Hello,

We build assembly equipment for connector makers and need a machine that puts stamped terminals into long plastic housings. We expect to sell twelve a year, at a middle price. Our fitters assemble and repair them, so wearing parts must be replaceable with ordinary tools.

The housing is 90 mm long, 8 mm deep and 10 mm high. It has one row of 32 cavities at 2.54 mm, with mouths 1.4 mm square. The terminals come on copper-alloy strip, 0.4 mm thick and 11 mm wide, at 5.08 mm spacing. They hang on a carrier with a 1.5 mm pilot hole for each terminal. Each terminal needs 21 N to push home. The carrier must come off, and all 32 terminals must end flush. A missing terminal must be noticed before the connector leaves.

We want a finished connector at least every 8 seconds. The operator loads loose housings by hand. The strip supplier winds onto reels that we send him, with paper between the turns. The coil is up to 500 mm across, and a full reel weighs up to 10 kg. One person must be able to change it without tools.

The machine may take up 4.7 m by 1.0 m of floor, and stand 1.8 m high. It has to come in through a doorway 1.0 m wide, in sections if need be, and be rolled into place. The floor is good for 1,500 kg in all. It runs indoors in a clean, dry hall.

There is one single-phase socket, 230 V and 32 A, and compressed air at 6 bar. Emergency stops must be spread along the whole length. The operator should be able to move the screen to the part of the machine that he is setting up.

Please tell us plainly where you fall short.

Regards

# The design

**What 32 cavities and 8 seconds ask for**

The strip's spacing is twice that of the cavities, so one pass fills every other cavity. Carriers left on the first sixteen terminals would block the second sixteen, so they must come off between the passes.

Four terminals go in at each stroke, two from each of two strips. That takes 4 × 21 = 84 N. I allow 0.4 s to move the housing and 0.6 s for the stroke. Return, carrier breaking and pressing add 3.1 s. One insertion head doing all eight strokes needs 8 × 1.0 + 3.1 = 11.1 s at that pace, and the housing would have to go back to it once the first carriers are off. Two heads working at once need 4 × 1.0 + 3.1 = 7.1 s. The line therefore has two similar halves, each with an insertion head, a seating head, a carrier-breaking station and a check sensor. A press at the end sets all terminals flush.

**A straight line on four cabinets**

Housings move in steps of 166.7 mm, and 24 steps make 4,000 mm. A turntable with the same places would be 24 × 166.7 / π = 1,270 mm across before any head is added, against a depth limit of 1,000 mm. Loose housings go into an upright magazine at the start, and an air slide pushes the lowest one over the track.

Four welded frames of S235 tube, each 1,000 by 835 mm, bolt together and pass the doorway singly. Each has four castors and four levelling feet. At 1,240 kg in all, a castor carries about 78 kg of its 150 kg, or 103 kg if three share the load.

The deck is 16 mm steel. One plate per cabinet would weigh about 105 kg. Strips one step wide weigh about 17 kg and can be lifted by hand. Six M6 screws hold each of them in the 6 mm walls of the top tubes; the last strip is two steps wide and has twelve.

**One shaft keeps each head in time**

An insertion head has to cut the carriers, score the terminals' necks, hold the housing and push. Separate air cylinders could do this, but a late valve would send the pusher into a lowered punch. Cams on one 20 mm shaft fix the order mechanically.

A barrel cam swings a lever with arms of 72 and 90 mm. Its throw of 8 mm each way becomes a 20 mm stroke. The cam only withdraws the pusher; a coil spring inserts. At the end of the stroke the spring gives 3.37 N/mm × 32 mm = 108 N, against the 84 N needed. A jammed terminal therefore meets a spring and not a geared motor.

The punch cuts 2.8 mm² of strip, about 580 N at 207 N/mm², as for soft brass; a harder alloy needs more. With its return spring and the rocker's arms of 139 and 124 mm, that is (580 + 110) × 124 / 139 = 616 N at the cam. The cam's steepest rise is 11 mm per radian, so it takes 6.8 N m. The scoring blade, allowed 500 N plus its spring, takes 6.7 N m. If both peak together they need 13.5 N m, and the locator's air spring adds at most 120 N × 11 mm = 1.3 N m. A 1.27 N m servo on a 5:1 gearbox is rated at 6 N m on the shaft and 18 N m at peak, and the coupling carries 21 N m. That leaves room for strip of about 265 N/mm², as scoring it takes more force too; the buyer must name his alloy, and a harder one needs a stronger drive.

**Cutting tools that guide each other**

Punch, die and blade are hardened O1. The die leaves 0.05 mm a side around the punch. The strippers leave half of that, so they guide the punch before it reaches the die. The rams are 42CrMo4 and run with 0.05 mm of play in greased cast-iron guides closed by bronze plates.

A wedge-driven locator presses the housing against the track's lip. Its two pilot pins have 0.3 mm tips and enter the 1.4 mm mouths, so they can draw in a housing that stands 0.5 mm aside.

**Five stops in every step**

Stops at 10.2, 30.5, 136.2 and 156.5 mm in both halves would put every terminal on the wall between two cavities, 1.27 mm from either. The first half therefore stops 1.27 mm short of them, at 8.9, 29.2, 134.9 and 155.2 mm, and the second 1.27 mm past, at 11.4, 31.8, 137.5 and 157.8 mm, so that each meets its own sixteen cavities of a centred row. Both end the step at 166.7 mm. An air cylinder has two end positions, so a servo and a ball screw of 10 mm lead move each transfer bar. Spring fingers push the housings forward and ride over the next ones on the way back, while a leaf spring holds each housing at its station.

The drive is rated at 700 N. Bringing the bar and what rides on it, about 4 kg, to 300 mm/s in 0.05 s takes 24 N. The motor is far larger than needed, but it is the same servo as on the heads, so one spare covers all six.

**Strip, paper and reels**

Each half has two reels, 540 mm across. Their centres are 598 mm apart along the line and 67 mm in height, which leaves 62 mm between the rims. A 6 W gear motor turns the spindle, and a round belt drives a paper hub at 81 rpm. The paper pulls the reel round, so the take-up follows the coil as it shrinks. The belt slips at about 57 N, an estimate still to be tested. On the pulley's 15 mm radius that is 0.86 N m, and the reel's bushes add about 0.15 N m. A slipping belt therefore takes the motor, rated at 0.85 N m, just past its peak of 1 N m. A full paper roll needs 45 N, so the motor must be stronger, not the belt slacker.

A full reel puts 100 N on the spindle, 58 mm beyond its front bearing. That gives 18 N/mm² in the 15 mm section. A collar with a wing screw holds the reel.

A slack sensor starts the take-up. At the head, a stepper with a 21-pin wheel feeds by the pilot holes, so the cut always falls on a hole.

**Breaking carriers and the last push**

A comb grips the carriers and a crank lifts it 3 mm each way, bending the scored necks until they break. The scraps fall through the deck into bins.

The last push needs 32 × 21 = 672 N. A 50 mm cylinder gives 982 N at 5 bar, which leaves room for a pressure drop. A 40 mm bore would give 628 N and fall short.

**Making twelve a year**

At this volume no part earns a mould or a casting pattern. Plates, legs and tools are milled, shafts and hubs turned, and panels laser-cut and bent. These processes ask for open pockets with rounded corners, holes square to the faces and, on the panels, inner bend radii of at least one sheet thickness. Bearings, rails, gearboxes, cylinders, sensors and switchgear are bought.

**Wiring, air, assembly and service**

Drives and controls hang on upright plates behind the doors. Cables and hoses drop through lined holes in the deck, and cable trunks between cabinets lie in floor ducts. Each cabinet has its own valve bank.

Each camshaft is strung on a bench with its bearings, cams and legs, then set on the deck over dowels. Gearbox, bed, tower and tools follow, then the track, transfers, feeders and reel stands. Blades and pushers are held by screws; a pusher comes out together with its slide, because the tower covers its screws. A worn camshaft bearing is a long job, because the track crosses the shaft and must come off first.

**Check against the brief**

- Connector every 8 s: 7.1 s by calculation, but the crank runs its last quarter turn at a tenth of its speed, which adds about 0.8 s and leaves almost no margin. The 0.6 s strokes must be shortened, for which the camshafts have room at 100 of their 600 rpm, and the cycle tested.
- Floor space and height: met without a guard, at 4,219 by 875 mm of 4,700 by 1,000 over the air pipe and door pulls, and 1,572 mm of 1,800 high.
- Doorway and rolling: met without a guard; a cabinet is 875 mm deep with its doors on. The transfer bars, the screen's slide, the joining plates of deck and track, and the cables and hoses that cross the joints must come off first.
- 1,500 kg: met on an estimate of 1,240 kg without a guard, plus up to 40 kg for four full reels.
- 230 V, 32 A: met, at 4,600 / 230 = 20 A. The switchgear's IP20 suits the clean, dry hall.
- Air at 6 bar: met; the press force holds at 5 bar.
- Carriers off: not shown; the force to bend sixteen scored necks must be worked out and the break tested.
- Terminals flush: force met, 982 N against 672 N; flushness to be tested.
- Housings loaded by hand: met, but the magazine holds only about 30, which last 4 minutes.
- Missing terminals: a laser sensor after each half counts them; to be tested. Rejects are taken out by hand, and the only chute is at the middle of the line; the end needs one too.
- Reels for a 500 mm coil and 10 kg, changed by one person without tools: met for size and tools, with 540 mm flanges and a wing screw. Whether one person can lift 10 kg to 1.30 m, 0.34 m in from the rear edge, must be assessed before release.
- Emergency stops: met on the door side, with four on the reel stands, at most 1.02 m apart and the last 0.78 m from the end. Missed at the rear, where the reels hide them and only the console's is in reach; more buttons must go there.
- Movable screen: missed for most of the line; it travels 838 mm in the middle. The console must instead hang on a bracket at any cabinet, on a lead that stays connected, so that its stop button always works. The brackets' places and the lead's run have still to be worked out.
- Ordinary tools: met for blades and pushers. Bearings and bushes need a press, so they are sold already pressed into their shafts and housings, and these are exchanged whole with hex keys, a hammer and a drift; such spares cost more. A transfer screw comes in its nut block, whose dowel holes the fitter drills and reams through the drive link at the machine. A bending crank comes in its block with the motor on it, because the block covers the set screw that joins them.
- Middle price: not costed; it must be, against a limit asked of the buyer.

Two weak spots remain. The insertion spring reaches nearly 900 N/mm² with the pusher back, and there is no room for more coils; it must be shot-peened, which the model does not show, and its fatigue life worked out and tested. The heads and transfers also run in the open, so guarding is missed. The machine must carry a guard of its own, whose doors stop drives and air through the safety relay. It has to fit the 1.0 m depth together with the console on its bracket, stay within the 220 kg left, and keep magazine and stop buttons within reach.

The model that follows does not yet have the guard, the screen's brackets, the rear stop buttons, the reject chute at the end or the stronger take-up motors. I cannot release the machine before all are in.

design.py (build123d, millimetres) builds the pieces and their assembly, and ends with product, the parts list, where each made piece names the folder of its shop programs. Its other words: bodies: what moves as one, the first standing still; joins: how the copies of a body hold; joints: a tree, each at 0 in the pose drawn; stops: copies that meet at the end of a range; loops: pins that close a linkage; couples: gears, screws, belts and cables; followers: pushed along until they touch; springs: their two ends; cables: drawn only; order: each copy with the way it comes from, and how far; show: about six seconds of the product at work; yearly: how many are made in a year; spec: the ratings, loads, sizes and flows of such a product; drives: what moves each axis; tools: tool points with their payload; tolerances: datums, sizes and fits that matter, by piece. Part 1 of 7:

FILE: design.py
"""Multi-station insert assembly machine: four cabinets, four reels, four cam heads and one housing track.

A piece that belongs to one station has that station's datum as its origin; pieces used in several places have their own.
"""
from collections import defaultdict, namedtuple
from contextlib import contextmanager
from math import acos, asin, atan2, copysign, cos, degrees, hypot, radians, sin, sqrt, tan

from build123d import *


class Span(namedtuple("Span", "x0 x1 y0 y1 z0 z1")):
    """The faces of a block; x, y, z are its middle and w, d, h its sizes."""
    x = property(lambda s: (s.x0 + s.x1) / 2)
    y = property(lambda s: (s.y0 + s.y1) / 2)
    z = property(lambda s: (s.z0 + s.z1) / 2)
    w = property(lambda s: s.x1 - s.x0)
    d = property(lambda s: s.y1 - s.y0)
    h = property(lambda s: s.z1 - s.z0)


def centred(width, y0, y1, z0, z1):
    return Span(-width / 2, width / 2, y0, y1, z0, z1)


def upright(width, depth, z0, z1):
    return centred(width, -depth / 2, depth / 2, z0, z1)


UP, DOWN, LEFT, RIGHT, FRONT, BACK = (0, 0, 1), (0, 0, -1), (-1, 0, 0), (1, 0, 0), (0, -1, 0), (0, 1, 0)
ORIGIN, SIDES, CUT = (0, 0, 0), (-1, 1), Mode.SUBTRACT

# ---- Materials, as (grade, finish)
GREY, DARK = "#b4b6ce paint", "#565864 paint"
PAINTED, PANEL, DECK_STEEL = ("mild steel S235", GREY), ("steel DC01", GREY), ("mild steel S235", DARK)
STEEL, ALLOY, TOOL_STEEL = ("mild steel S235", GREY), ("alloy steel 42CrMo4", "#b4b6ce nickel"), ("tool steel O1", "ground steel")
SHAFTING, CAM_STEEL = ("hardened shaft steel", "ground steel"), ("case-hardening steel 16MnCr5", "ground steel")
ALUMINIUM, STAINLESS, GALVANISED = ("aluminium 6061-T6", "#b4b6ce anodised aluminium"), ("stainless steel 304", "stainless steel"), ("galvanised steel DX51D", "zinc steel")
IRON, SPRING_STEEL, REEL_PLASTIC = ("cast iron", GREY), ("spring steel", "blackened steel"), ("ABS", "#b4b6ce plastic")
SPRING_STRIP, BRIGHT_ALLOY, BRONZE = ("stainless spring steel 301", "stainless steel"), ("alloy steel 42CrMo4", "ground steel"), ("phosphor bronze", "bronze")
CASE, BRIGHT, LIGHT_ALLOY = ("aluminium", GREY), ("steel", "ground steel"), ("aluminium", "aluminium")
GREY_PLASTIC, BLACK_PLASTIC = ("PC-ABS V0", "#b4b6ce plastic"), ("PC-ABS V0", "#33343c plastic")

# ---- Fasteners: ISO metric coarse, cap screws 12.9. Screws on whatever turns or shakes are set with thread lock, dowels with retaining compound
NORMS = {"Cap screw": "ISO4762", "Button screw": "ISO7380", "Flat screw": "ISO10642", "Set screw": "ISO4026", "Dowel": "ISO2338", "Nut": "ISO4032"}
G_1_4, G_3_8 = 13.16, 16.66  # pipe threads, ISO 228
THREAD_PITCH = {3: 0.5, 4: 0.7, 5: 0.8, 6: 1, 8: 1.25, 10: 1.5, 12: 1.75, 16: 2, G_1_4: 1.337, G_3_8: 1.337}
FINE_PITCH = {8: 1, 10: 1, 16: 1.5, 45: 1.5}
CLEARANCE = {3: 3.4, 4: 4.5, 5: 5.5, 6: 6.6, 8: 9}
CLOSE_FIT = 0.1  # play of a screw that also locates
COUNTERBORE = {3: 6, 4: 8, 5: 9.5, 6: 11, 8: 14}
CAP_HEAD = {3: 5.5, 4: 7, 5: 8.5, 6: 10, 8: 13}
HEX_KEY = {3: 2.5, 4: 3, 5: 4, 6: 5, 8: 6}
BUTTON_HEAD = {3: (5.7, 1.65), 4: (7.6, 2.2), 5: (9.5, 2.75), 6: (10.5, 3.3)}
FLAT_HEAD = 2.24  # diameters
NUT = {5: (8, 4.7), 8: (13, 6.8), 16: (24, 14.8)}
SCREW_LENGTHS = (6, 8, 10, 12, 16, 20, 25, 30, 35, 40, 45, 50, 55, 60, 70, 80)
SET_SCREW_LENGTHS = (4, 6, 10)
RUNNING = 0.05  # play of a hole or slot on a bought pin
TIGHT, LEAD_IN = 0.01, 0.5  # bearing seats: k6 on a shaft, M7 in a bore
DOWEL_SLOT = (0.02, 1)  # the second dowel of a pair stands in a slot: its play across, and its room each way along
FLAT = 0.5  # depth of the flat under a set screw
EDGE_BREAK = 0.3  # the programs chamfer pieces that are too large to tumble; upright corners and bent sheet are brushed by hand
TRAVEL = 150  # how far a piece is carried to its place

# ---- The line
CABINET, CABINETS, DEPTH, DECK_Z, DECK_T = 1000, 4, 835, 600, 16
HALF = 2 * CABINET  # the stations repeat after two cabinets
PITCH = CABINET / 6  # one deck strip, and one step of the housings
MAGAZINE_X, INSERT_X, SEAT_X, BEND_X, CHECK_X = (PITCH * (k + 0.5) for k in (0, 4, 8, 10, 11))

# ---- The work: a strip 0.4 thick with 6 long terminals at 5.08 on a carrier, and a housing with 32 cavities at 2.54
# Each half fills every other cavity. Its insertion head crops two terminals from each of two strips, scores their necks and starts them
# in the housing; its seating head pushes them on; its bending station breaks off the carriers. The end press sets all of them flush.
# The carrier has a pilot hole of 1.5 in its middle for each terminal; the cavities open at the back in mouths 1.4 square.
STOCK, CARRIER_Y, SCORE_Y, TERMINAL_PITCH, TERMINAL_PUSH = 0.4, 513.2, 518.2, 5.08, 21  # the push is in newtons
PILOT_HOLE_Y = (CARRIER_Y + SCORE_Y) / 2

# ---- Bought units of several stations
RIVET_NUT = {4: (6, 10.5), 5: (7, 12), 6: (9, 14.5)}  # hole and length; drawn without the flush rim and the set bulge
RAIL_H, RAIL_PITCH, RAIL_SINK = 10, 40, 4.5  # miniature profile rail, size 15
RAIL_LENGTH = {"Short": 70, "Medium": 120, "Long": 240}
RAIL_SECTION = [(7.5, 0), (7.5, 5), (6.3, 6.5), (7.5, 8), (7.5, RAIL_H)]
CARRIAGE, CARRIAGE_HOLES, CARRIAGE_THREAD = upright(42, 32, 4, 16), (20, 25), 4.5
Bearing = namedtuple("Bearing", "bore outside width")
CAM_BEARING, SPINDLE_BEARING, SCREW_BEARING, PAPER_BEARING = Bearing(20, 47, 14), Bearing(15, 32, 9), Bearing(10, 26, 8), Bearing(10, 19, 5)  # 6204, 6002, 6000, 6800
FIXED_BEARING, FIXED_BEARING_NAME = Bearing(10, 30, 14), "double-row angular contact ball bearing 3200, 10 x 30 x 14, sealed, 4.3 kN static"
SERVO_NAME = "AC servo motor 230 V 400 W, 1.27 N m, 3000 rpm, with 17-bit encoder"
SERVO, SERVO_FLANGE, SERVO_RELIEF = upright(66, 66, 0, 155), 8, (28, 65)
SERVO_PILOT, SERVO_HOLES, SERVO_SHAFT = (50, 3), 70 / sqrt(2), (14, 30)  # the face of a 60 frame servo: pilot 50, PCD 70
SERVO_ROTOR, SERVO_SLOT = (30, 90), upright(40, 3, 154, 155)
SERVO_SOCKET, SERVO_SOCKET_ZS, SOCKET_WALL = Span(SERVO.x0 - 6, SERVO.x0, -8, 8, -6, 6), (92, 132), 1.5  # keyed sockets of motor and encoder
AIR_SLIDE_NAME = "air slide table cylinder 10 x 20 with end switches"
AIR_SLIDE, AIR_TABLE, AIR_STROKE, AIR_RATING = centred(26, 0, 63, 0, 22), centred(26, 2, 38, 22.1, 30), 20, (40, 47, 200)
AIR_DOVETAIL, AIR_SLIDE_HOLES, AIR_TABLE_HOLES = [(7, 16), (4, 22.1)], (12, 50), (8, 28)
EYE, EYE_LENS, EYE_HOLES = upright(20, 30, 0, 11), (7, 2), 20
WING_SCREW, WINGS = [(6, 16), (12, 8)], [(5, 2), (20, 10), (20, 17), (13, 17), (3, 8)]

# ---- Cabinet; its datum is the floor under its left front corner
TUBE, POST_W, TUBE_WALL, TOP_WALL, TUBE_CORNER = 40, 30, 3, 6, 1
FRAME_Z0, FRAME_Z1 = 100, DECK_Z - DECK_T
RAIL_YS = (TUBE / 2, 357, DEPTH - TUBE / 2)  # the three rows of deck screws
FRAME_POST = upright(POST_W, TUBE, 0, FRAME_Z1 - FRAME_Z0)
LONG_TUBE, CROSS_TUBE = upright(CABINET - 2 * POST_W, TUBE, 0, TUBE), upright(POST_W, DEPTH - 2 * TUBE, 0, TUBE)
FOOT_X, FOOT_Y, CASTOR_AT, FOOT_PAD, STUD_ROOM = 55, 6, (55, 100), Span(-45, 85, -TUBE / 2, 140, -12, 0), 18
SOCKET_HOLE = 20  # lets a socket reach the bolt between two cabinets
FOOT_PROFILE = [(0, 0), (37.5, 0), (37.5, 10), (33, 18), (20, 24), (8, 24), (8, 114), (0, 114)]
FOOT_HEX = (24, 24, 34)
CASTOR_NAME = "low swivel castor 50 x 28, stem M12, 150 kg"
CASTOR_HEAD, CASTOR_WHEEL, CASTOR_AXLE, CASTOR_PIN = [(50, 12), (12, 14)], (50, 28), (16, -45), 8
CASTOR_FORK, CASTOR_WIDE = [(-16, -12), (16, -12), (26, -52, 5), (8, -52, 5)], 36
SKIN, PAN_DEPTH, PAN_GAP, PAN_EDGE, PAN_Z0, PAN_Z1 = 1.5, 14, 4, 20, 106, 570  # doors and back panels are shallow pans
DOOR_W, BACK_W, PAN_H = CABINET / 2 - PAN_EDGE - 1.5, CABINET - 2 * PAN_EDGE, PAN_Z1 - PAN_Z0
PIVOT_IN, HINGE_PIN, HANGER_X = PAN_DEPTH / 2, 4, 300  # concealed pivots
LUG, LUG_T = [(-4, -4, 3.5), (24, -4, 3), (24, PAN_GAP + PIVOT_IN), (12, PAN_GAP + PIVOT_IN), (12, 4, 1), (-4, 4, 3.5)], 8
PULL_BEZEL, PULL_BODY, PULL_RECESS = upright(50, 98, 0, 2), upright(30, 78, -12, 0), upright(22, 68, -10, 2)
PULL_BARB = [(15, -6), (15.6, -SKIN - 0.1)]
DOOR_PULL_X, BACK_PULL = DOOR_W / 2 - 36, (330, 173)
MAGNET, MAGNET_X = [(5, 12), (16, PAN_GAP + PAN_DEPTH - SKIN)], 60
END_PANEL = Span(0, DEPTH, FRAME_Z0, FRAME_Z1 - 2, 0, SKIN)  # lying flat, seen from outside
LOUVRE, LOUVRE_PITCH, LOUVRE_TOP, END_SCREW_ZS = (66, 9, 3), 15, 486, (121, 554)
LOUVRE_BANKS = [(DEPTH / 2 + u, 19) for u in (-310, -160, 160, 310)]  # middle and count
INLET_BANKS, PORT, PORT_D = [*LOUVRE_BANKS[:3], (LOUVRE_BANKS[3][0], 13)], (LOUVRE_BANKS[3][0], 244), 60
AIR_PORT, AIR_BORE, AIR_FITTING = (756, 532), 8, [(G_1_4, 7), (17, 21)]
MAINS_INLET, INLET_WELL = [(44, 30), (PORT_D + 1, 2), (PORT_D, SKIN), (70, 2)], (30, 26)
PIPE_FLANGE, PIPE_SCREWS, AIR_PIPE = [(42, 8), (24, 36)], 32, [(G_3_8, 12), (26, 8), (18, 135), (16, 26)]

# ---- Inside the cabinets
SHEET = 2
FLOOR = Span(POST_W + 6, CABINET - POST_W - 6, 4, DEPTH - 4, FRAME_Z0 + TUBE, FRAME_Z0 + TUBE + SHEET)
GEAR_PLATE = Span(100, 900, RAIL_YS[1] - TUBE / 2 - SHEET, RAIL_YS[1] - TUBE / 2, FLOOR.z1, FRAME_Z1 - 6)
GEAR_FOOT, GEAR_EAR, GEAR_SILL = 30, 40, 480  # cables cross the plate between its ears
DRIVE_Z, DIN_Z, DIN_X, DUCT_YS = 390, 390, 355, (90, 150)
DIN_RAIL, DIN_LENGTH = [(13.5, 0), (13.5, 6.5), (17.5, 6.5), (17.5, 7.5), (12.5, 7.5), (12.5, 1)], 440  # top-hat rail 35 x 7.5, EN 60715
DIN_CLAW = [(17, 4.5), (17, 6.45), (17.55, 6.45), (17.55, 7.5)]
DUCT, DUCT_WALL = upright(900, 40, 0, 40), 2
EARTH_STUD, EARTH_AT = [(5, 10), (12, 6)], (520, 300)
WELD_STUD, STUD_H = [(6.5, 1), (5, 3), (10, 6)], 10
BOND_X, BOND_Y, STAY_STUD = 60, 180, (200, 520)  # earth studs from a door's pivot and on an end panel; the stay's from the pivot, and its height
DEVICES = {"Breaker": (36, 85, 75), "Mains filter": (50, 100, 80), "Contactor": (45, 80, 95), "Safety relay": (23, 100, 115), "Power supply": (60, 125, 120),
           "Controller": (150, 90, 85), "Remote IO": (90, 90, 75), "Motor relay": (18, 90, 70), "Terminal row": (100, 50, 48)}  # wide, high, deep
UNITS = {"Servo drive": (45, 150, 140), "Stepper driver": (28, 100, 76), "Valve bank": (110, 70, 60), "Air service unit": (90, 60, 170)}
UNIT_TAB, UNIT_PLUG = (12, 3), (14, 6, 30)

# ---- Deck; a strip's origin is the middle of its top front edge
# The plate is bought ground to 16 within 0.02, and the seats of the stations are masked for coating
STRIP_GAP, DECK_SCREW_X, DECK_PIN_X, DECK_PIN_D = 0.4, PITCH / 4, 69, 6.6
CABLE_HOLE, SMALL_CABLE_HOLE = 36, 26
MAGAZINE_HOLE, SCREEN_HOLE, FEEDER_HOLE, MOTOR_HOLE, HEAD_HOLE = (-18, 733), (30, 758), (0, 398), (-52, 61), (-52, 396)
STAND_HOLE, SKIRT_HOLE, BEND_HOLE = (0, 423), (-23, 760), (0, 134)
END_HOLE = (BEND_HOLE[0] - PITCH / 2, BEND_HOLE[1])
LINED_HOLES = {"Magazine": MAGAZINE_HOLE, "Post": SCREEN_HOLE, "Feeder": FEEDER_HOLE, "Head": MOTOR_HOLE, "Stand": STAND_HOLE, "Skirt": SKIRT_HOLE, "Bender": BEND_HOLE, "End": END_HOLE}
LINER_WALL = 1.5
REJECT_HOLE, SCRAP_HOLE = Span(-70, 40, 492, 524, -DECK_T, 0), centred(88, 500, 545, -DECK_T, 0)  # over the bins
JOINER, JOINER_SCREWS, JOINER_PINS = upright(100, 34, 0, 14), 30, (84, 20)

# ---- Cam head; its datum is the deck's front edge under the camshaft
SHAFT_H, SHAFT_D, SHAFT_Y0, SHAFT_Y1 = 60, 20, 176, 708
SHAFT_RELIEF = 0.02  # between the bearing seats the shaft is ground under size, so that rings and cams slide to their places
GEARBOX_NAME, GEAR_RATIO, CAM_RATING = "right-angle planetary gearbox 60, 5:1, under 8 arc-min", 5, (6, 18, 3600)
GEARBOX, GEARBOX_FLANGE = centred(64, 3, 67, 28, 95), centred(68, 1, 69, 95, 103)
GEARBOX_NOSE, GEARBOX_PILOT, GEARBOX_HOLES, GEARBOX_SHAFT, GEARBOX_SLEEVE = 62, 40, 52 / sqrt(2), (14, 142), (24, 32)
GEARBOX_PORT = (6, 84)  # reaches the input's screw
GEARBOX_KEY = centred(5, 152, 168, SHAFT_H, SHAFT_H + 9)  # DIN 6885 key 5 x 5, sold in the shaft
DRIVE_BRACKET, DRIVE_FOOT = centred(90, 130, 142, 0, 100), centred(90, 130, 172, 0, 12)
CAM_COUPLING, CAM_COUPLING_Y = (40, 46), 150
GUARD, GUARD_Y, GUARD_BORES, GUARD_PORT, COUPLING_SCREW = [(GEARBOX_PILOT + 4 * TIGHT, 13.5), (48, 49)], 134, (30, 43), 8, 9
COVER, COVER_T, COVER_BRIM, COVER_BEND, COVER_SCREWS = centred(110, 85, 231, 0, 126), 1.2, 82, 10, (138, 100)
KEY_W, KEY_L, KEY_SEAT, KEY_TOP = 6, 18, 6.5, 12.8  # DIN 6885 key 6 x 6; seat and hub groove from the axis
BARREL_D, BARREL_W, BARREL_Y, BARREL_THROW, BARREL_RISE = 88, 30, 312, 8, 60  # the rise takes so many degrees each side of mid stroke
BARREL_RECESS = (66, 17)  # between rim and hub
ROLLER_D, ROLLER_W, ROLLER_STUD, ROLLER_COLLAR, ROLLER_CROWN = 16, 11, (6, 10), (10, 0.5), 500
CAM_BASE, CAM_NOSE, CAM_LIFT, CAM_W, CAM_HUB = 30, 18, 4, 12, (40, 10)  # tangent cams
CUT_ANGLE, LIFTER_DWELL = 90, (195, 285)  # shaft angles: the cut, with pusher and locator back; the lifter is up while the pusher seats, from 215 to 270
RAM_W, RAM_T, RAM_YS = 16, 14, (236, 499, 660)  # front faces of push bar, cutter rams and locator ram
CAM_YS = [y - 1 - CAM_W for y in RAM_YS]
KEY_YS = [BARREL_Y - BARREL_W + KEY_L / 2, *CAM_YS, CAM_COUPLING_Y + CAM_COUPLING[1] - COUPLING_SCREW]
WEAR_T = 2  # a bronze plate closes each ram guide
NIPPLE, NIPPLE_THREAD, NIPPLE_HEAD = upright(9, 9, 0, 12.5), (6, 5.5), (6.5, 14, 8.5)  # DIN 71412 C; the head: diameter, reach, height
ROLLER_H = SHAFT_H + CAM_BASE + ROLLER_D / 2
ROLLER_WASHER = (10, 2)  # keeps the stud of the slide's follower clear of the spring
COLLAR, HOME_DISC, HOME_Y, HOME_SLOT = [(27, 2), (36, 12)], [(84, 2), (34, 10)], 198, (4, 34)
FORK_BASE, FORK_PRONGS, FORK_GAP, FORK_HOLES = upright(28, 14, 0, 6), upright(8, 14, 0, 26), upright(8, 5, 10, 26), 19
BED, BED_NOTCH, BED_SCREW_X = centred(90, 255, 529, 115, 166), centred(58, RAM_YS[1] - WEAR_T, 550, 115, 166), 34
FRONT_LEG, REAR_LEG, LEG_FOOT, LEG_WAIST, LEG_EAR = centred(90, 255, 280, 0, BED.z0), centred(90, 430, 455, 0, BED.z0), (60, 18), 42, (45, 92)
LEG_SCREW_X, BEARING_LIP = 52, 41
FRAME_DOWEL, LEG_DOWEL_X, TOWER_SCREW_YS, TOWER_DOWEL_YS = (6, 16), 14, (290, 407), (330, 385)
STAY, STAY_X = centred(14, REAR_LEG.y1, 592, 90, 104), 30
TOWER, THROAT = centred(42, RAM_YS[0] + RAM_T + WEAR_T, RAM_YS[1] - WEAR_T, BED.z1, 268), (432, 236)
TOWER_CAP = TOWER._replace(y0=TOWER.y0 - 15, y1=TOWER.y0)
Coil = namedtuple("Coil", "wire outer coils free fitted")
RETURN_SPRING = Coil(1.6, 10, 12, 39, 31)  # 75 N at rest and 110 on the cam's nose, where the rocker's train needs 80 at 600 rpm
SPRING_SEAT, GUIDE_POCKET = (10.5, 3), 8  # a spring's seat, and the depth of the one in a ram guide
SLIDE_SPRING = Coil(2, 15, 22, 110, 68)  # 108 N at the end of the stroke, where four terminals need 84
LOCATOR_SPRING = Coil(1.2, 10, 9, 34, 26)  # light enough for the air spring to overcome through the wedge
LEVER_BUSH, ROCKER_BUSH = Bearing(10, 12, 10), Bearing(8, 10, 12)
ROCKER, ROCKER_Y, ROCKER_TIP, ROCKER_PIN, RAM_PIN = centred(14, 232, 517, 280, 300), 382, (8, 24), 8, 6
FORK_ROLLER = Bearing(RAM_PIN, 10, ROCKER_TIP[0])  # rolls under the rocker's hardened tip
SLIDE, SLIDE_RAIL_Y, SLIDE_EAR, SIDE_PLAY = Span(-45, -37, 368, 464, 188, 248), 397, Span(-45, -37, 284, 380, 209, 235), 0.1
SLIDE_POCKETS = [Span(SLIDE.x0, SLIDE.x0 + 2, y, y + 10, z, z + 10) for y in (423, 441) for z in (212, 230)]
LEVER_H, LEVER_SCREW = 132, [(8, 12), (9.96, 12), (16, 7)]  # ISO 7379 shoulder screw: thread, shoulder, head
LEVER = Span(SLIDE.x0 - LEVER_SCREW[1][1] + SIDE_PLAY, SLIDE.x0 - SIDE_PLAY, BARREL_Y - 11, BARREL_Y + 11, 49, 234)
SPRING_LUG, SPRING_LUG_Y, LUG_SCREWS, LUG_PIN = Span(-7, 8, -14, 0, -15, 15), 268, 18, (8, 40)
HOLDER, PUSHER, PUSHER_NOSE, SEATING_REACH = Span(SLIDE.x1, 12, 444, 464, 194, 212.05), centred(19, 444, 516.4, 212.05, 217), (488, 1.4), 1.6
HOOD_REACH, HOOD_H, HOOD_MOUTH, HOOD_ANGLE = 4, 212.5, 213, 20  # the insertion pusher's lip over the carriers
GUIDE, TALL_GUIDE, GUIDE_SCREW_X, TALL_GUIDE_SCREWS = centred(44, 0, 22, -13, 13), centred(44, 0, 22, -48, 48), 15, (-36, 0, 36)
GUIDE_HS = {"lower": BED.z1 - GUIDE.z1, "upper": TOWER.z1 - GUIDE.z1, "front": 218, "rear": 160}
GUIDE_GRIP = 19
RAM_FOOT, LOWER_RAM_TOP, UPPER_RAM_FOOT, FORK_FLOOR, FORK_PIN_H = ROLLER_H - 9, 205, 222, 268, ROCKER.z0 - FORK_ROLLER.outside / 2
SPRING_REACH, SPRING_ARM = GUIDE.z1 + RETURN_SPRING.fitted - GUIDE_POCKET - SPRING_SEAT[1], (22, 10)  # from a guide's middle to its ram's arm
ROCKER_POST, ROCKER_FOOT, ROCKER_FOOT_SCREWS = upright(30, 28, 0, 34), upright(30, 56, 0, 9), 42
TOOL_Y, TOOL_SCREW_X, DIE_GAP = RAM_YS[1] + RAM_T - RUNNING / 2, 4.5, 0.05
STRIP_LANE, LANE_WALL_Y = Span(-250, 250, CARRIER_Y - 0.1, 524.3, 214.5, 220), 525.7  # carriers that stand out of a housing travel behind the lane's wall
LOWER_BLADE, CHISEL, CHISEL_ANGLE = centred(16.6, TOOL_Y, 520, 168, LOWER_RAM_TOP), centred(16.6, SCORE_Y, 520, LOWER_RAM_TOP, 208.3), 60
CHISEL_HEEL = CHISEL.z1 - CHISEL.d * tan(radians(CHISEL_ANGLE))
PUNCH, PUNCH_SCREW_HS, LOWER_SCREW_HS = centred(4 * TERMINAL_PITCH, TOOL_Y, STRIP_LANE.y1, 216, 240), (227, 235.5), (174, 184)  # heights are set in the screws' clearance
DIE, DIE_TUNNEL, DIE_VAULT = centred(90, 500, 532.5, BED.z1, STRIP_LANE.z0 + STOCK + 0.2), centred(52, 490, 540, BED.z1, 192), centred(30, 490, 540, BED.z1, 209.5)
DIE_CHANNEL, CHISEL_SLOT, DIE_SCREWS = centred(PUNCH.w + 2 * DIE_GAP, 490, 540, 212, 220), (17.4, 2.6), (37, 506)
PUNCH_PLAY = DIE_GAP / 2  # a side, between the strippers, which it never leaves
STRIPPER, STRIPPER_DOWEL, STRIPPER_DOWEL_XS = Span(PUNCH.x1 + PUNCH_PLAY, DIE.x1, DIE.y0, LANE_WALL_Y, DIE.z1, 221), (3, 10), (19, 29)
DIE_DOWEL, DIE_DOWEL_Y = (4, 12), 519
LIFTER, LIFTER_LIP = centred(20, TOOL_Y, DIE.y1, LOWER_BLADE.z0, LOWER_RAM_TOP), (LANE_WALL_Y + 0.5, DIE_CHANNEL.z0 - CAM_LIFT)
TOP_BLADE, TOP_BLADE_TOE = centred(GUIDE.w, TOWER.y1, DIE.y1, PUNCH.z1, TOWER.z1 - 1), 213.7
BOX, BOX_PLATE_T, BOX_SIDE_T, BOX_WINDOW = centred(90, STAY.y1, 692, 0, 180), 16, 10, (46, 20, 150)  # the cam box behind the track
BOX_SCREW_HS, BOX_FOOT_X = (22, 150), 26
SEAT_YS = (FRONT_LEG.y1 - CAM_BEARING.width, REAR_LEG.y0, BOX.y0, BOX.y1 - CAM_BEARING.width)  # front faces of the camshaft's bearings
BOX_TOP, BOX_TOP_HOLE, LOCATOR_RAIL_Y = centred(90, 588, BOX.y1, BOX.z1, 190), centred(26, 659, 676, BOX.z1, 190), 623
LOCATOR, LOCATOR_RIB, WEDGE_W, WEDGE_END = centred(34, 541.8, 650, 206, 214), (618, 628, 230), 8, 663.2  # the nose presses the housing against the track's lip
PILOT_PIN, PILOT_TIP, PILOT_AT = [(2, 6), (1.3, 0.6)], (0.3, 1.2), (1.5 * TERMINAL_PITCH, DIE_CHANNEL.z0 + STOCK / 2)  # draws the housing in from 0.5 aside
LOCATOR_PIN, LOCATOR_WINDOW, LOCATOR_RAM_TOP = (664.5, 211), centred(WEDGE_W + 0.4, 0, RAM_T, 199, 218), 238
WEDGE = sum(LOCATOR_PIN) - RAM_PIN / sqrt(2)  # y + z all along the 45 degree slope that touches the pin
SPRING_BRIDGE, BRIDGE_SPRING_H, SPRING_BRIDGE_SCREWS = centred(58, BOX_TOP.y0, 599, BOX_TOP.z1, LOCATOR_RIB[2]), 222, 47
RETURN_NAME = "compact air cylinder 16 x 5, outside thread M4, as air spring"
RETURN_BODY, RETURN_HOLES, RETURN_ROD, RETURN_OUT = upright(29, 29, 0, 35), 20, [(4, 7), (8, 21), (15.9, 8)], 11
RETURN_STAND, RETURN_ARCH, RETURN_STAND_SCREWS = upright(66, 30, 0, 59), upright(38, 30, 0, 53), 52
EXTENSION = 30
BRIDGE, BRIDGE_END, BRIDGE_FLARE = centred(46, 346, 710, TOWER.z1, LOCATOR_RAM_TOP + EXTENSION + RETURN_OUT), 70, (615, 640)
BRIDGE_POST, BRIDGE_SCREW_YS, BRIDGE_POST_SCREWS = centred(BOX.w, BOX.y1, BRIDGE.y1, 112, BRIDGE.z0), (ROCKER_Y - ROCKER_FOOT_SCREWS / 2, ROCKER_Y + ROCKER_FOOT_SCREWS / 2), (26, 126, 146)

# ---- Track; a section's datum is the deck's front edge under its middle
SECTION, SECTIONS = 2 * PITCH, 12
HOUSING = centred(90, 534, 542, 207, 217)  # room for the workpiece, a connector housing
TRACK, TRACK_LIP, TRACK_WALL, CHANNEL_PLAY = centred(SECTION - STRIP_GAP, 530, 586, 190, 205), 210, (553, 217.2), 0.1
LOCATOR_GATE, LEAF_T, WALL_SCREW_Y = LOCATOR.w + 2, 0.8, 547.5
TRACK_RELIEF, TRACK_FLARE = Span(-PITCH / 2 - 50, -PITCH / 2 + 50, 520, 532.9, TRACK.z0, TRACK_LIP), 8  # lets a die reach the housing, and broken carriers fall
KEY_NOTCH = 8  # lets a key through the beam to the scoring blade's screws
KEEPER, KEEPER_SCREW_XS = Span(-67, -33, 539.9, TRACK_WALL[0], TRACK_WALL[1], TRACK_WALL[1] + LEAF_T), (-62, -37)
KEEPER_W, KEEPER_KNEE, KEEPER_TIP = 2, -26, (-2, HOUSING.z1 - 2.4)
TRACK_LEG, TRACK_TOE, TRACK_LEG_X, TOE_SCREW_X = centred(34, 554, TRACK.y1, 0, TRACK.z0), (536, 20), PITCH - 21, 8
TRACK_BEAM, BEAM_HOLE, BEAM_HOLE_PITCH, BEAM_HOLE_H, BEAM_SCREW_H = centred(TRACK.w, 542, TRACK_LEG.y0, 140, 185), 18, 50, 160, 177
SKIRT, SKIRT_NOTCH, SKIRT_HEEL, SKIRT_SCREW_H = centred(SECTION - 2, TRACK.y1, TRACK.y1 + SHEET, 0, 188), (36, 20), (38, 8), 120
FISHPLATE, FISH_SCREW_X = centred(68, TRACK.y1, TRACK.y1 + 10, 170, 204), 10
END_BASE, TIE_BAR_D, TIE_BARS = Span(-64, 80, 354, 723, 0, 15), 16, [(side * 66, h) for side in SIDES for h in (115, 262)]

# ---- Transfer; its datum is the left front corner of its half
FINGERS, FINGER_REACH, HAND_OVER = 12, 32, 52  # how much further than the lead finger the others reach
OVERRUN = 2  # the bar returns this far past home, so that each finger drops behind its housing
TRANSFER_BAR, BAR_GUIDE_SECTIONS = Span(-3, (FINGERS - 1) * PITCH - HAND_OVER + 14, 554, TRACK.y1, TRACK.z1 + CARRIAGE.z1, 227), (1, 3, 5)
FINGER_T, FINGER_W, FINGER_Y, FINGER_KNEE, FINGER_TIP = LEAF_T, 2.5, 536.8, 19, (38, 214)  # spring finger
FINGER_CLAMP, FINGER_SCREW_YS = Span(-2, 13, FINGER_Y, TRANSFER_BAR.y1, TRANSFER_BAR.z1 + FINGER_T, TRANSFER_BAR.z1 + FINGER_T + 6), (560, 580)
CLAMP_RIBS = Span(FINGER_CLAMP.x0 - 2, FINGER_CLAMP.x1 + 2, 544, FINGER_CLAMP.y1, TRANSFER_BAR.z1 + 0.2, FINGER_CLAMP.z1)  # the ribs keep the finger square
HAND_OVER_Y, HAND_OVER_W = HOUSING.y0, 2  # the last finger passes behind the check sensor's beam
SCREW_AXIS, SCREW_LEAD, TRANSFER_RATING = (622, 132), 10, (700, 2100, 300)
TRANSFER_WALL, TRANSFER_BASE, TRANSFER_COVER = Span(1022, 1279, 656, 668, 0, 223), Span(1026, 1209, 668, 763, 0, 12), Span(938, 1314, 612, 686, 223, 226)
GUSSET_XS, GUSSET_T, GUSSET_TOP, GUSSET_LAND = (1058, 1126, 1194), 12, 190, 16
MOTOR_MOUNT, MOUNT_WINDOW, TAIL_BLOCK = Span(967, 1042, 590, TRANSFER_WALL.y0, 99, 165), Span(979, 1024, 600, 644, 99, 165), Span(1263, TRANSFER_WALL.x1, 602, TRANSFER_WALL.y0, 108, 156)
NUT_BLOCK, NUT_HORN, DRIVE_LINK = Span(1050, 1083, 598, TRANSFER_WALL.y0 - CARRIAGE.z1, 110, 205), 610, Span(1050, 1083, 562, 610, TRANSFER_BAR.z1, TRANSFER_BAR.z1 + 6)
NUT_RAIL_H, SCREW_LIP, FIXED_LIP = 185, 22, 25
BEARING_CAP, BEARING_CAP_SCREWS, SCREW_NUT = upright(46, 46, 0, 4), 32, (16, 8)
LINK_DOWEL, LINK_DOWEL_X = (5, 12), 11.5  # the dowels take the thrust
PROXIMITY, PROXIMITY_GAP, PROXIMITY_XS, PROXIMITY_H = (8, 35), 0.6, (1076, 1252), 158  # home and far limit of the nut block
SCREW_NUT_X = MOTOR_MOUNT.x1 - FIXED_BEARING.width - SCREW_NUT[1]
BALL_SCREW_NAME = "ball screw and nut 12 x 10, thread 220 long, 2.8 kN"
BALL_SCREW_X, BALL_SCREW_D, BALL_NUT, BALL_NUT_HOLES, SCREW_COUPLING, SCREW_COUPLING_X = 1003, 12, [(24, 30), (40, 7)], 32, (30, 36), 983
SCREW_JOURNAL, COUPLING_WAY = (8, 16), 31  # the lock nut passes over the screw's journal, and the coupling through the motor's wall

# ---- Strip feeder and strip clamp; the datum is the deck's front edge under their middle
FEEDER_X, CLAMP_X, FEED_H, FEED_RATING = 125, -223, 231.7, (0.3, 0.4, 720)
FEED_SHELF, HANGER_DROP, HANGER_SCREW_X = centred(46, 404, TRACK.y0 - 0.5, 186, 200), 168, 15
FEED_PLATE, FEED_BACK, STRIP_GUIDE, PIN_GROOVE = centred(46, 492, 500, FEED_SHELF.z1, 254), centred(46, FEED_SHELF.y0, 416, FEED_SHELF.z1, 252), centred(159, 503, LANE_WALL_Y, FEED_SHELF.z1, DIE.z1), centred(180, PILOT_HOLE_Y - 1.5, PILOT_HOLE_Y + 1.5, 212.5, 220)
LANE_COVER, WHEEL_SLOT, LANE_COVER_SCREW_X = STRIP_GUIDE._replace(z0=STRIP_GUIDE.z1, z1=STRIP_GUIDE.z1 + SKIN), (24, 2), 60
STEPPER_NAME = "stepper motor NEMA 17 x 48, 24 V 1.7 A, 0.4 N m"
STEPPER, STEPPER_PILOT, STEPPER_HOLES, STEPPER_ROTOR = upright(42, 42, -48, 0), (22, 2), 31, [(22, 30), (5, 32)]  # NEMA 17 face
PIN_WHEEL, FEED_PINS, GULLET_R = [(16, 11.3), (28, 2), (36.8, 0.8)], 21, 15.2  # one pin to a terminal, on a pitch circle of 34
FEED_PIN = [(16.7, 1.1), (17.2, 1.1), (18.5, 0.3)]  # radius and width: straight through the strip, then tapered
PIN_WHEEL_Y, AMPLIFIER, AMPLIFIER_X = 502, [(-9, 0), (9, 0), (9, 22), (3, 22), (3, 12), (-9, 12)], 14
FIBRE_HEAD, FIBRE_AT = (3, 15), (32, 521)  # looks up at the terminals from 0.5 under the lane
CLAMP_NAME, CLAMP_STROKE, CLAMP_RATING = "tandem compact air cylinder 16 x 5, outside thread M5, with end switches", 5, (150, 180, 100)
CLAMP_SHELF, CLAMP_ANVIL, CLAMP_Y = centred(34, 433, FEED_SHELF.y1, 203, STRIP_LANE.z0), 513, 450
CLAMP_BARREL, CLAMP_SPACER, CLAMP_HOLES, CLAMP_ROD = upright(33, 33, -62, 0), (22, 14), 22, [(15.9, 8), (8, 40), (5, 8)]
CLAMP_ARM, CLAMP_HEEL, CLAMP_TRAVEL, CLAMP_PIN_Y = centred(18, CLAMP_SHELF.y0, 524, 223, 233), 4, 4.5, 486

# ---- Bending station, which breaks off the carrier; its datum is the deck's front edge under its middle
BENDER_BASE, BENDER_RISER, BENDER_BLOCK, BENDER_NOTCH = Span(-82, 76, 314, 482, 0, 12), Span(-76, 59, 351, 467, 12, 30), Span(-82, 61, 385, 467, 30, 116), (-8, 421)
BENDER_FEET = [(2, 326), (67, 326), (67, 472), (-72, 474.4)]
BENDER_CAP, BENDER_CAP_SCREWS = BENDER_BLOCK._replace(y1=440, z0=BENDER_BLOCK.z1, z1=BENDER_BLOCK.z1 + 6), [(-66, 431), (45, 431)]
CRANK_AXIS, CRANK_THROW, CRANK_RATING = (-46, 80), 3, (1.2, 1.8, 900)
BEND_MOTOR_NAME = "AC speed-control gear motor 230 V 25 W, 9:1, with tacho, holding brake, capacitor and thermal cut-out"
BEND_FLANGE, BEND_BODY, BEND_CAP, BEND_HOLES, BEND_ROTOR = upright(70, 70, 0, 20), 68, upright(73, 73, 105, 132), 58, [(10, 46), (36, 60)]
CRANK, CRANK_ROOM = [(20, 69), (SPINDLE_BEARING.bore + TIGHT, 10), (SPINDLE_BEARING.bore - RUNNING, 14.5)], 22
LIFT_PLATE, LIFT_EAR, LIFT_RAIL = Span(-36, 40, BENDER_BLOCK.y1 + CARRIAGE.z1, 495, 40, 166), Span(-64, 0, 0, 0, 66, 94), (10, 76)
LIFT_TABLE, COMB_SLIDE_Y = centred(60, 372, LIFT_PLATE.y1 + 10, LIFT_PLATE.z1, 176), 373
LIFT_FLAG, LIFT_FLAG_Y = (4, 40), 450  # its end cuts the home sensor's beam at mid lift, where the comb meets the carriers
COMB_ARM, COMB, COMB_GROOVE, COMB_TEETH = centred(26, 374, 500, 206, 210.5), centred(80, 470, 509.8, 210.5, 222), (4, 211.5, 214), (7, 12, 4)
HOLD_BRACKET, HOLD_WALL, REAR_SCREW_X = centred(34, TRACK.y1, 648, TRACK.z0, TRACK.z1 - 1), (636, 268), 9
HOLD_PLATE, HOLD_FLANGE, HOLD_PAD = centred(48, HOUSING.y0 + 0.5, HOLD_WALL[0] - AIR_TABLE.z1, 249, 255), (598, 234, 266), (KEEPER.y0 - 0.5, HOUSING.z1 + AIR_STROKE + 0.1)

# ---- Check sensor, and the chute into which rejects are put by hand while the drives' torque is off
SENSOR_FOOT, SENSOR_ROD, SENSOR_ROD_Y = centred(30, TRACK.y1, 606, TRACK.z0, TRACK.z1 + 5), (8, 155), 597
SENSOR_CLAMP, SENSOR_ARM = Span(-36, 14, 588, 606, 326, 342), Span(-36, -28, 522, 606, 326, 342)
STUB_Y = HOUSING.y0 - 0.5  # the laser spot counts the terminals' stubs; the last has passed it when the housing stops
CHUTE, CHUTE_KNEE, CHUTE_BRIM = Span(-84, 84, 486, 529, 0, 217), (45, 105), 20
BIN, BIN_WALL = upright(150, 230, 0, 200), 2

# ---- Magazine; a shuttle pushes the lowest housing to the slot over the track
MAGAZINE_FRONT, MAGAZINE_WINDOW, MAGAZINE_FLOOR = centred(136, 520, TRACK.y0, TRACK.z0, 286), centred(96, 520, TRACK.y0, 256, 278), centred(136, TRACK.y0, 590, 240, 250)
STACK = HOUSING._replace(y0=HOUSING.y0 + AIR_STROKE, y1=HOUSING.y1 + AIR_STROKE)
MAGAZINE_PLATE, MAGAZINE_GUIDE, GUIDE_LIP = centred(116, STACK.y0 - 5.3, STACK.y0 - 0.3, MAGAZINE_FLOOR.z1 + HOUSING.h + 0.6, 580), Span(HOUSING.x1 + 0.3, 58, STACK.y0 - 0.3, 572, MAGAZINE_FLOOR.z1, 550), 4
MAGAZINE_SCREW_HS, MAGAZINE_BAND, BAND_T = (400, 460, 520), centred(132, MAGAZINE_PLATE.y0 - 6, 574, 318, 362), 6
SHUTTLE, SHUTTLE_BRACKET = centred(80, STACK.y1 + 0.2, 656, MAGAZINE_FLOOR.z1 + 0.2, 258), centred(34, TRACK.y1, 658, TRACK.z0, MAGAZINE_FLOOR.z1 + 0.2 - AIR_TABLE.z1)
DROP_RIBS = [(TRACK_LIP + 0.5, MAGAZINE_FLOOR.z0 - 0.5), (MAGAZINE_FLOOR.z1 + 0.5, MAGAZINE_WINDOW.z0 - 0.5)]  # stop the housing over the slot and guide its fall
DROP_STEP, MAGAZINE_FOOT_X = 0.1, 58  # each face that the housing falls past stands back by a step from the one above
DROP_GUIDE, DROP_LEAD = centred(HOUSING.w, HOUSING.y1 + CHANNEL_PLAY - TRACK_WALL[0], 0, 0, 8.3), 2

# ---- End press; its datum is the deck's front edge under its middle
PRESS_H, PRESS_STROKE, PRESS_RATING = 196, 50, (980, 1170, 150)  # a 50 bore at 5 and 6 bar; 32 terminals need 672 N
END_FRONT, END_REAR, END_WAIST, END_FOOT = centred(160, 334, 358, 99, 280), centred(160, 697, 721, END_BASE.z1, 280), (48, 103), (63, 35)
END_RIB, END_RIB_X, PRESS_TABLE = centred(16, END_FRONT.y1, 525, END_BASE.z1, 150), 46, centred(108, END_FRONT.y1, 525, 150, 162)
PRESS_RAM, PRESS_TOOL, PRESS_NOSE = centred(64, 390, 460, PRESS_TABLE.z1 + CARRIAGE.z1, 226), centred(88, 460, 474, 192, 226), (HOUSING.y0 + CHANNEL_PLAY - PRESS_STROKE, 211, 215)
ANVIL, ANVIL_STEP, ANVIL_GAP = centred(96, TRACK.y1, END_REAR.y0, 191, 236), (612, TRACK.z1), centred(44, 570, 611, 180, 240)
END_SPARE_HOLES = [(6.6, 25, (125, 157)), (11, 64, (153, 178, 203))]  # diameter, distance from the middle, heights
PRESS_NAME = "round air cylinder 50 x 50, nose thread M45 x 1.5, rod thread M16 x 1.5, with end switches"
PRESS_BODY, PRESS_ROD, PRESS_PORT = [(45, 33), (66, 12), (52.4, 124), (62, 16)], [(16, 26), (20, 120), (49.9, 20)], (20, 4)
ROD_ENGAGED, ROD_NUT_H, NOSE_NUT = 16, 8, (55, 8)

# ---- Reel stand; its datum is the middle of the beam's top over the post. The high stand reaches left, the low one right
STANDS = {-1: (418, 424, 672), 1: (1016, 413, 605)}  # by the side to which the stand reaches: x, y, height
BEAM, BEAM_SHIFT, BEAM_CORE, BEAM_CAP_T = upright(664, 30, -60, 0), 83, 6.8, 3  # profile 30 x 60, slot 8
T_SLOT, SLOT_NUT, SLOT_NUT_HOLES = [(4.1, 1), (4.1, -2.2), (8, -2.2, 0.5), (8, -4.8, 0.5), (3.8, -9, 0.5)], upright(90, 11, -7, -2.2), 70
STAND_TUBE, POST_CAP, POST_FOOT, POST_FOOT_SCREWS, POST_PLUG_T = (48, 30), upright(92, BEAM.d, -68, BEAM.z0), upright(56, 120, 0, 10), 90, 10
POST_PAD, POST_PLUG_SCREWS = upright(POST_W, 60, -10, 0), 14  # under the cross tube, it leads the screws' pull into the tube's side walls
POST_WIRE_HOLE, POST_WIRE_LOW, POST_WIRE_HIGH, POST_EYE, POST_SPARE_HOLES = 20, -545, -135, (26, -140), (5, range(-480, -160, 80))
GROMMET, GROMMET_HOLE = [(25, 1.5), (POST_WIRE_HOLE, TUBE_WALL), (POST_WIRE_HOLE + 1.5, 1.5)], 14
# The motor turns the spindle and, by a belt that can slip, the paper hub: 6.4 m a minute or more. The paper pulls the reel round, which idles on the spindle.
SPINDLE_D, REEL_H, TAKE_UP_RATING = 16, 30, (0.85, 1, 324)
SPINDLE_BLOCK, SPINDLE_FOOT, SPINDLE_ROOM, SPINDLE_YS = centred(58, -19, 21, 0, 62), centred(86, -19, 21, 0, 8), 25, (-16, 30, 125)
REEL_MOTOR_NAME = "AC gear motor 230 V 6 W, 25:1, with capacitor and thermal cut-out"
GEARHEAD, GEARHEAD_HOLES, REEL_MOTOR, REEL_ROTOR = upright(56, 56, 0, 43), 46, [(55, 78), (34, 7)], [(8, 64), (30, 50)]
REEL_D, REEL_T, REEL_Y, REEL_CORE = 540, 5, 58, (200, 6, 24)  # core: outside, wall, width
REEL_WINDOWS, WINDOW_ANGLE = [(124, 210, 45), (50, 82, 0)], 45  # inner radius, outer radius, first angle
BELT_D, BELT_Y, BELT_PITCH_DS = 5, 26, (30, 20)  # it slips at 57 N; a full paper roll needs 45
REEL_BORE, HUB_Y = 30, 31
REEL_HUB, REEL_LOCK = [(60, REEL_Y - HUB_Y), (REEL_BORE, SPINDLE_YS[2] - REEL_Y - 0.1)], [(56, 5), (46, 18)]
PULLEY, HUB_BUSH, END_WASHER = [(19, 1), (33, 8)], Bearing(SPINDLE_D, 22, 16), (24, 2)
REEL_DRAG, DRAG_RADIUS, DRAG_THREAD = [(3.5, 0.4), (8, 22)], 23, 14  # two plungers brake the hub with 0.45 N m, three times the spindle's friction
DRIVE_PIN = (6, 16, 22)  # diameter, length, radius from the spindle
PAPER_X, PAPER_H, PAPER_SEAT = 288, 48, 27
PAPER_BASE, PAPER_BASE_X, PAPER_BLOCK, PAPER_FOOT = upright(280, BEAM.d, 0, 6), 200, upright(28, BEAM.d, 6, 64), upright(54, BEAM.d, 6, 14)
PAPER_HUB, PAPER_SLIT, PAPER_FOOT_SCREWS = [(PAPER_BEARING.bore + TIGHT, 34), (12, 2), (25, 88)], Span(-1.5, 1.5, 6, 20, 59, 130), 42
BELT_SPAN = hypot(PAPER_X, PAPER_H - REEL_H)
PAPER_HUB_Y = PAPER_BLOCK.y1 - PAPER_HUB[0][1]
PLATE_T, PLATE_TOP, PLATE_FAR, PLATE_NEAR = 3, -2, 388, -180  # the hanging plate, measured the way its stand reaches
PLATE_FOOT = [(PLATE_FAR, -384), (262, -506), (-65, -506), (-65, -347), (-130, -347), (PLATE_NEAR, -306)]
HEAD_CLEARANCE = [(PLATE_FAR, -318), (350, -318), (350, -421)]  # the low plate clears the seating head
TROUGH_LINE, TROUGH_CURL, TROUGH_W, TROUGH_WALL_H = [(-6, 214), (173, 214, 20), (323, 345, 20), (352, 460)], 22, 80, 34  # above the deck
TROUGH_LIPS, TROUGH_SCREWS = ([(-46, 192), (-24, 214, TROUGH_CURL)], [(359, 488, TROUGH_CURL), (402, 477)]), [(70, 232), (236, 293), (320, 407)]
SPOOLS, SPOOL = {-1: [(50, 335), (211, 434)], 1: [(72, 300), (279, 465)]}, [(44, 3), (22, 77), (44, 3)]
TROUGH_SPACER = (12, 10)  # brings the low stand's trough in line with the strip's lane
SLACK_SENSOR_XS, SLACK_SENSOR_Y, SLACK_SENSOR_H, SLACK_HOLE, SLACK_POST = {-1: 44, 1: 36}, 511.5, 300, (44, 270), (22, 16)  # the sensor sees the strip rise as its slack runs out
CONTROL_NAME = "enclosure 122 x 162 x 99 with screwed lid and brass inserts, machined to order"
CONTROL_BOX, CONTROL_LID, CONTROL_WALL, CONTROL_X = upright(122, 162, 0, 81), upright(122, 162, 81, 99), 3, 192  # lying on its back
CONTROL_TAB, LID_SCREWS, CONTROL_HOLE, BOX_ENTRY = centred(96, 78, 106, 0, 3), (108, 148), (16.2, 16, 42), (POST_WIRE_HOLE, 16)  # the hole on top takes a stop button
BOARD, BOARD_CORNER, BOARD_SCREWS, BOARD_Y, BOARD_BOSS = upright(80, 54, 0, 1.6), 2, (70, 44), -42, (8, 6)
BOARD_TERMINALS = (-22, -3, 20)  # supply, sensor, run contact
SPEED_FACE, SPEED_BODY, SPEED_Z, SPEED_KNOB, SPEED_SWITCH = upright(46, 84, 0, 3), upright(38, 74, -70, 0), 53, (20, 10, 14), upright(16, 10, 3, 7)

# ---- Screen; its datum is the deck under the pole
SCREEN_AT, SLIDE_BAR, BAR_SPREAD, BAR_H = (1990, 731), (20, -490, 500), 83, 61
BAR_STAND, BAR_STAND_GAP = upright(16, 120, 0, 88), upright(16, 42, 40, 120)
SCREEN_CARRIAGE, CARRIAGE_BUSH, BUSH_PITCH, BAR_ROOM, POLE_BORE = upright(120, 124, 41, 81), (32, 42), 60, 23, 24  # linear ball bushes LM20UU
POLE, POLE_WALL, POLE_FLANGE, POLE_SCREWS = (32, 417), 2, [(78, 8), (46, 28)], 44
CONSOLE, CONSOLE_KNEE, CONSOLE_ROOF = Span(-154, 154, -92, 78, SCREEN_CARRIAGE.z1 + POLE[1], 777), 45, 83
PANEL_BEZEL, PANEL_GLASS, PANEL_BODY = upright(284, 218, 0, 5), upright(246, 184, 2, 5), upright(266, 200, -40, 0)

BUTTON_XS, STOP_X, BUTTON, STOP_BUTTON = (-70, -42, -14, 14, 42), -110, [(19, 4), (16, SHEET), (19, 3), (15, 2)], [(16, 7), (19, 6), (26, 7)]
BUTTON_BODY = (15, 24)
STOP_DEPTH = BUTTON_BODY[1] + STOP_BUTTON[0][1]
DRAG_PLUNGER, DRAG_X = [(4, 1), (8, 16)], 51  # keeps the screen where it is pushed
RAIL_ROWS = [("Breaker", "Mains filter", "Contactor", "Power supply", "Terminal row", "Remote IO"), ("Safety relay", "Controller", "Terminal row", "Motor relay"),
             ("Power supply", "Terminal row", "Remote IO"), ("Remote IO", "Terminal row", "Motor relay")]  # by cabinet
DRIVE_ROWS = [{"left feed": ("Stepper driver", 600), "right feed": ("Stepper driver", 650), "head": ("Servo drive", 760), "transfer": ("Servo drive", 825)}, {"head": ("Servo drive", 760)}]
DEVICE_GAP, VALVE_AT, SERVICE_AT = 8, (400, 620), (870, 750)
DOOR_OPEN = 101
STRIPS = "Magazine Plain Post Feeder Head Plain Stand Feeder Head Skirt Bender Chute Plain Plain Post Feeder Head Plain Stand Feeder Head Skirt End".split()
OVER_TRACK = [(0, 50, 0), (0, 0, TRAVEL)]
LEVER_SWING, INSERT_STROKE, ROCKER_SWING, PUNCH_STROKE = 6.5, 21, 1.7, 3.8
FULL_SKIRTS, HALF_SKIRTS = (0, 1, 5, 6, 7), {4: 1, 10: 1, 11: -1}  # by track section; a half skirt's side
REAR_SCREW_H = 197  # the tooling holes in both faces of the track rail

# ---- Cables and hoses, as (diameter, finish)
# They are tied to what they run along, and at each grommet; ties, plugs and the cylinders' fittings are left off
MAINS, POWER, MOTOR_LEAD, DATA, LEAD, SIGNAL, STAND_LEAD = [(d, "#6c6e7c rubber") for d in (12, 11, 7, 5.5, 5, 3, 7)]
EARTH_LEAD, STAY_WIRE, FIBRE = (4, "green rubber"), (2, "stainless steel"), (2, "black rubber")
HOSE, AIR_MAIN = (4, "#8fa6c8 plastic"), (8, "#8fa6c8 plastic")
SAFETY_LEAD = (4, "#6c6e7c rubber")
CABLE_BEND, CABLE_LANES, LINK_LANES = 3.2, (505, 513, 521, 529), (245, 255, 265, 275)  # bend radius in diameters; heights under the deck and under the devices
LOW_RUN = 26  # height of cables that run along the deck
SCREEN_BIGHT = 230


# ---- Features
def facing(at, way, x_dir=None):
    """The place at a point whose z points along way."""
    return Location(Plane(at, x_dir=x_dir or (BACK if abs(tuple(way)[0]) > 0.9 else RIGHT), z_dir=way))


def across(axis, level):
    """The sketch plane square to an axis: (y, z) for X, (x, z) for Y, (x, y) for Z."""
    return {"X": Plane.YZ.offset(level), "Y": Plane.XZ.offset(-level), "Z": Plane.XY.offset(level)}[axis]


def polar(radius, angle):
    return radius * cos(radians(angle)), radius * sin(radians(angle))


def corners(u, v):
    """Four points, u by v apart, about the origin."""
    return [(a * u / 2, b * v / 2) for a in SIDES for b in SIDES]


def mirrored(half):
    """A whole outline from its right half."""
    return [*half, *[(-u, *rest) for u, *rest in reversed(half)]]


def prism(axis, outline, start, end, mode=Mode.ADD):
    """Sketches an outline of corners (u, v) or (u, v, radius) and extrudes it along an axis."""
    with BuildSketch(across(axis, start)) as sketch:
        with BuildLine():
            Polyline(*[corner[:2] for corner in outline], close=True)
        make_face()
        for u, v, radius in (corner for corner in outline if len(corner) > 2 and corner[2]):
            fillet(sketch.vertices().sort_by_distance((u, v, 0))[0], radius)
    extrude(sketch.sketch, amount=end - start, dir={"X": RIGHT, "Y": BACK, "Z": UP}[axis], mode=mode)


def block(span, mode=Mode.ADD, r=0, axis="Z", bevel=0):
    """A block; its edges along the axis are rounded by r or bevelled."""
    middle, size, start, length, way = {"X": ((span.y, span.z), (span.d, span.h), span.x0, span.w, RIGHT),
                                        "Y": ((span.x, span.z), (span.w, span.h), span.y0, span.d, BACK),
                                        "Z": ((span.x, span.y), (span.w, span.d), span.z0, span.h, UP)}[axis]
    with BuildSketch(across(axis, start)) as sketch:
        with Locations(middle):
            Rectangle(*size)
        if r:
            fillet(sketch.vertices(), r)
        if bevel:
            chamfer(sketch.vertices(), bevel)
    extrude(sketch.sketch, amount=length, dir=way, mode=mode)


def boss(d, length, way, *points, mode=Mode.ADD):
    """Cylinders that start at the points and run along way."""
    with Locations(*[facing(at, way) for at in points]):
        Cylinder(d / 2, length, align=(Align.CENTER, Align.CENTER, Align.MIN), mode=mode)


def bore(d, depth, way, *points):
    boss(d, depth, way, *points, mode=CUT)


def slot(axis, a, b, width, start, end):
    """A round-ended slot between two centres."""
    with BuildSketch(across(axis, start)) as sketch:
        with Locations(((a[0] + b[0]) / 2, (a[1] + b[1]) / 2)):
            SlotCenterToCenter(hypot(b[0] - a[0], b[1] - a[1]), width, rotation=degrees(atan2(b[1] - a[1], b[0] - a[0])))
    extrude(sketch.sketch, amount=end - start, dir={"X": RIGHT, "Y": BACK, "Z": UP}[axis], mode=CUT)


def dowel_slot(size, at, along, way=UP):
    """The slot for the second dowel of a pair: it keeps the piece square, while the first dowel sets its place."""
    (d, length), (play, room) = size, DOWEL_SLOT
    ends = [tuple(Vector(at) + Vector(along) * side * room)[:2] for side in SIDES]
    slot("Z", *ends, d + play, *sorted((at[2], at[2] + way[2] * (length / 2 + 1))))


def turned(steps, hole=0, start=0):
    """Revolves a row of steps (diameter, length) about z."""
    outline, z = [(hole / 2, start)], start
    for d, length in steps:
        outline += [(d / 2, z), (d / 2, z + length)]
        z += length
    with BuildSketch(Plane.XZ) as sketch:
        Polygon(*outline, (hole / 2, z), align=None)
    revolve(sketch.sketch, Axis.Z)


def hexagon(flats, start, end, mode=Mode.ADD):
    with BuildSketch(across("Z", start)) as sketch:
        RegularPolygon(flats / 2, 6, major_radius=False)
    extrude(sketch.sketch, amount=end - start, mode=mode)


def shaft_flat(d, way, z0, z1):
    """The flat for a set screw, on that side of a shaft along z."""
    with Locations(Vector(way) * (d - FLAT) + Vector(0, 0, (z0 + z1) / 2)):
        Box(d, d, z1 - z0, mode=CUT)


def box_tube(span, wall, axis):
    inset = [0 if name == axis else wall * side for name in "XYZ" for side in (1, -1)]
    block(span, r=wall + TUBE_CORNER, axis=axis)
    block(Span(*[face + step for face, step in zip(span, inset)]), CUT, r=TUBE_CORNER, axis=axis)


def beside(line, gap):
    """The line that runs a gap to the left of an open line, with the way each corner turns (1 left, -1 right, 0 at the ends)."""
    ways = [(Vector(b[:2]) - Vector(a[:2])).normalized() for a, b in zip(line, line[1:])]
    out = []
    for corner, a, b in zip(line, ways[:1] + ways, ways + ways[-1:]):
        shift, turn = (a + b) * (gap / (1 + a.dot(b))), a.cross(b).Z
        out.append((corner[0] - shift.Y, corner[1] + shift.X, (turn > 1e-6) - (turn < -1e-6)))
    return out


def folded(axis, line, thickness, start, end):
    """Sheet that lies to the left of a line. A bend's inner radius is the corner's third number, or one thickness."""
    near, far = [], []
    for corner, (u, v, turn) in zip(line, beside(line, thickness)):
        inner = corner[2] if len(corner) > 2 else thickness
        near.append((*corner[:2], abs(turn) * (inner + thickness * (turn > 0))))
        far.append((u, v, abs(turn) * (inner + thickness * (turn < 0))))
    prism(axis, near + far[::-1], start, end)


Drilling = namedtuple("Drilling", "at way d depth pitch sunk reamed")
HOLES = defaultdict(list)  # by piece: the hole series of every screw in the layout


def screw_holes(piece):
    """Drills a piece's clearance holes, counterbores, countersinks and tapped holes, so that both halves of each screwed joint agree."""
    series = defaultdict(list)
    for hole in HOLES[piece]:
        series[hole.d, hole.depth, hole.way, hole.sunk].append(hole.at)
    for (d, depth, way, sunk), points in series.items():
        if sunk:
            with Locations(*[facing(at, way) for at in points]):
                Cone(d / 2, d / 2 - depth, depth, align=(Align.CENTER, Align.CENTER, Align.MIN), mode=CUT)
        else:
            bore(d, depth, way, *points)


def made(folder, stock, **more):
    return {"folder": folder, "material": stock[0], "finish": stock[1], **more}


def bought(name, grams=None, look=None, **more):
    return {"bought": name, **({"grams": grams, "material": look[0], "finish": look[1]} if grams else {}), **more}


def thread(d, start, end, male=True, pitch=None):
    return {"male": male, "d": d, "pitch": pitch or THREAD_PITCH[d], "from": start, "to": end}


def fine_thread(d, z0, z1, male=True):
    return thread(d, (0, 0, z0), (0, 0, z1), male, FINE_PITCH[d])


# ---- Standard parts
def make_cap_screw(d, length):
    with BuildPart() as piece:
        turned([(d, length), (CAP_HEAD[d], d)], start=-length)
        hexagon(HEX_KEY[d], d / 2, d, CUT)
    return piece.part


def make_button_screw(d, length):
    head, high = BUTTON_HEAD[d]
    with BuildPart() as piece:
        turned([(d, length), (head, high)], start=-length)
        chamfer(piece.edges().sort_by(Axis.Z)[-1], high * 0.7)
        hexagon(d * 0.6, high / 3, high, CUT)
    return piece.part


def make_flat_screw(d, length):
    head = FLAT_HEAD * d
    with BuildPart() as piece:
        turned([(d, length)], start=-length)
        Cone(d / 2, head / 2, (head - d) / 2, align=(Align.CENTER, Align.CENTER, Align.MAX))
        hexagon(d * 2 / 3, -d * 0.4, 0, CUT)
    return piece.part
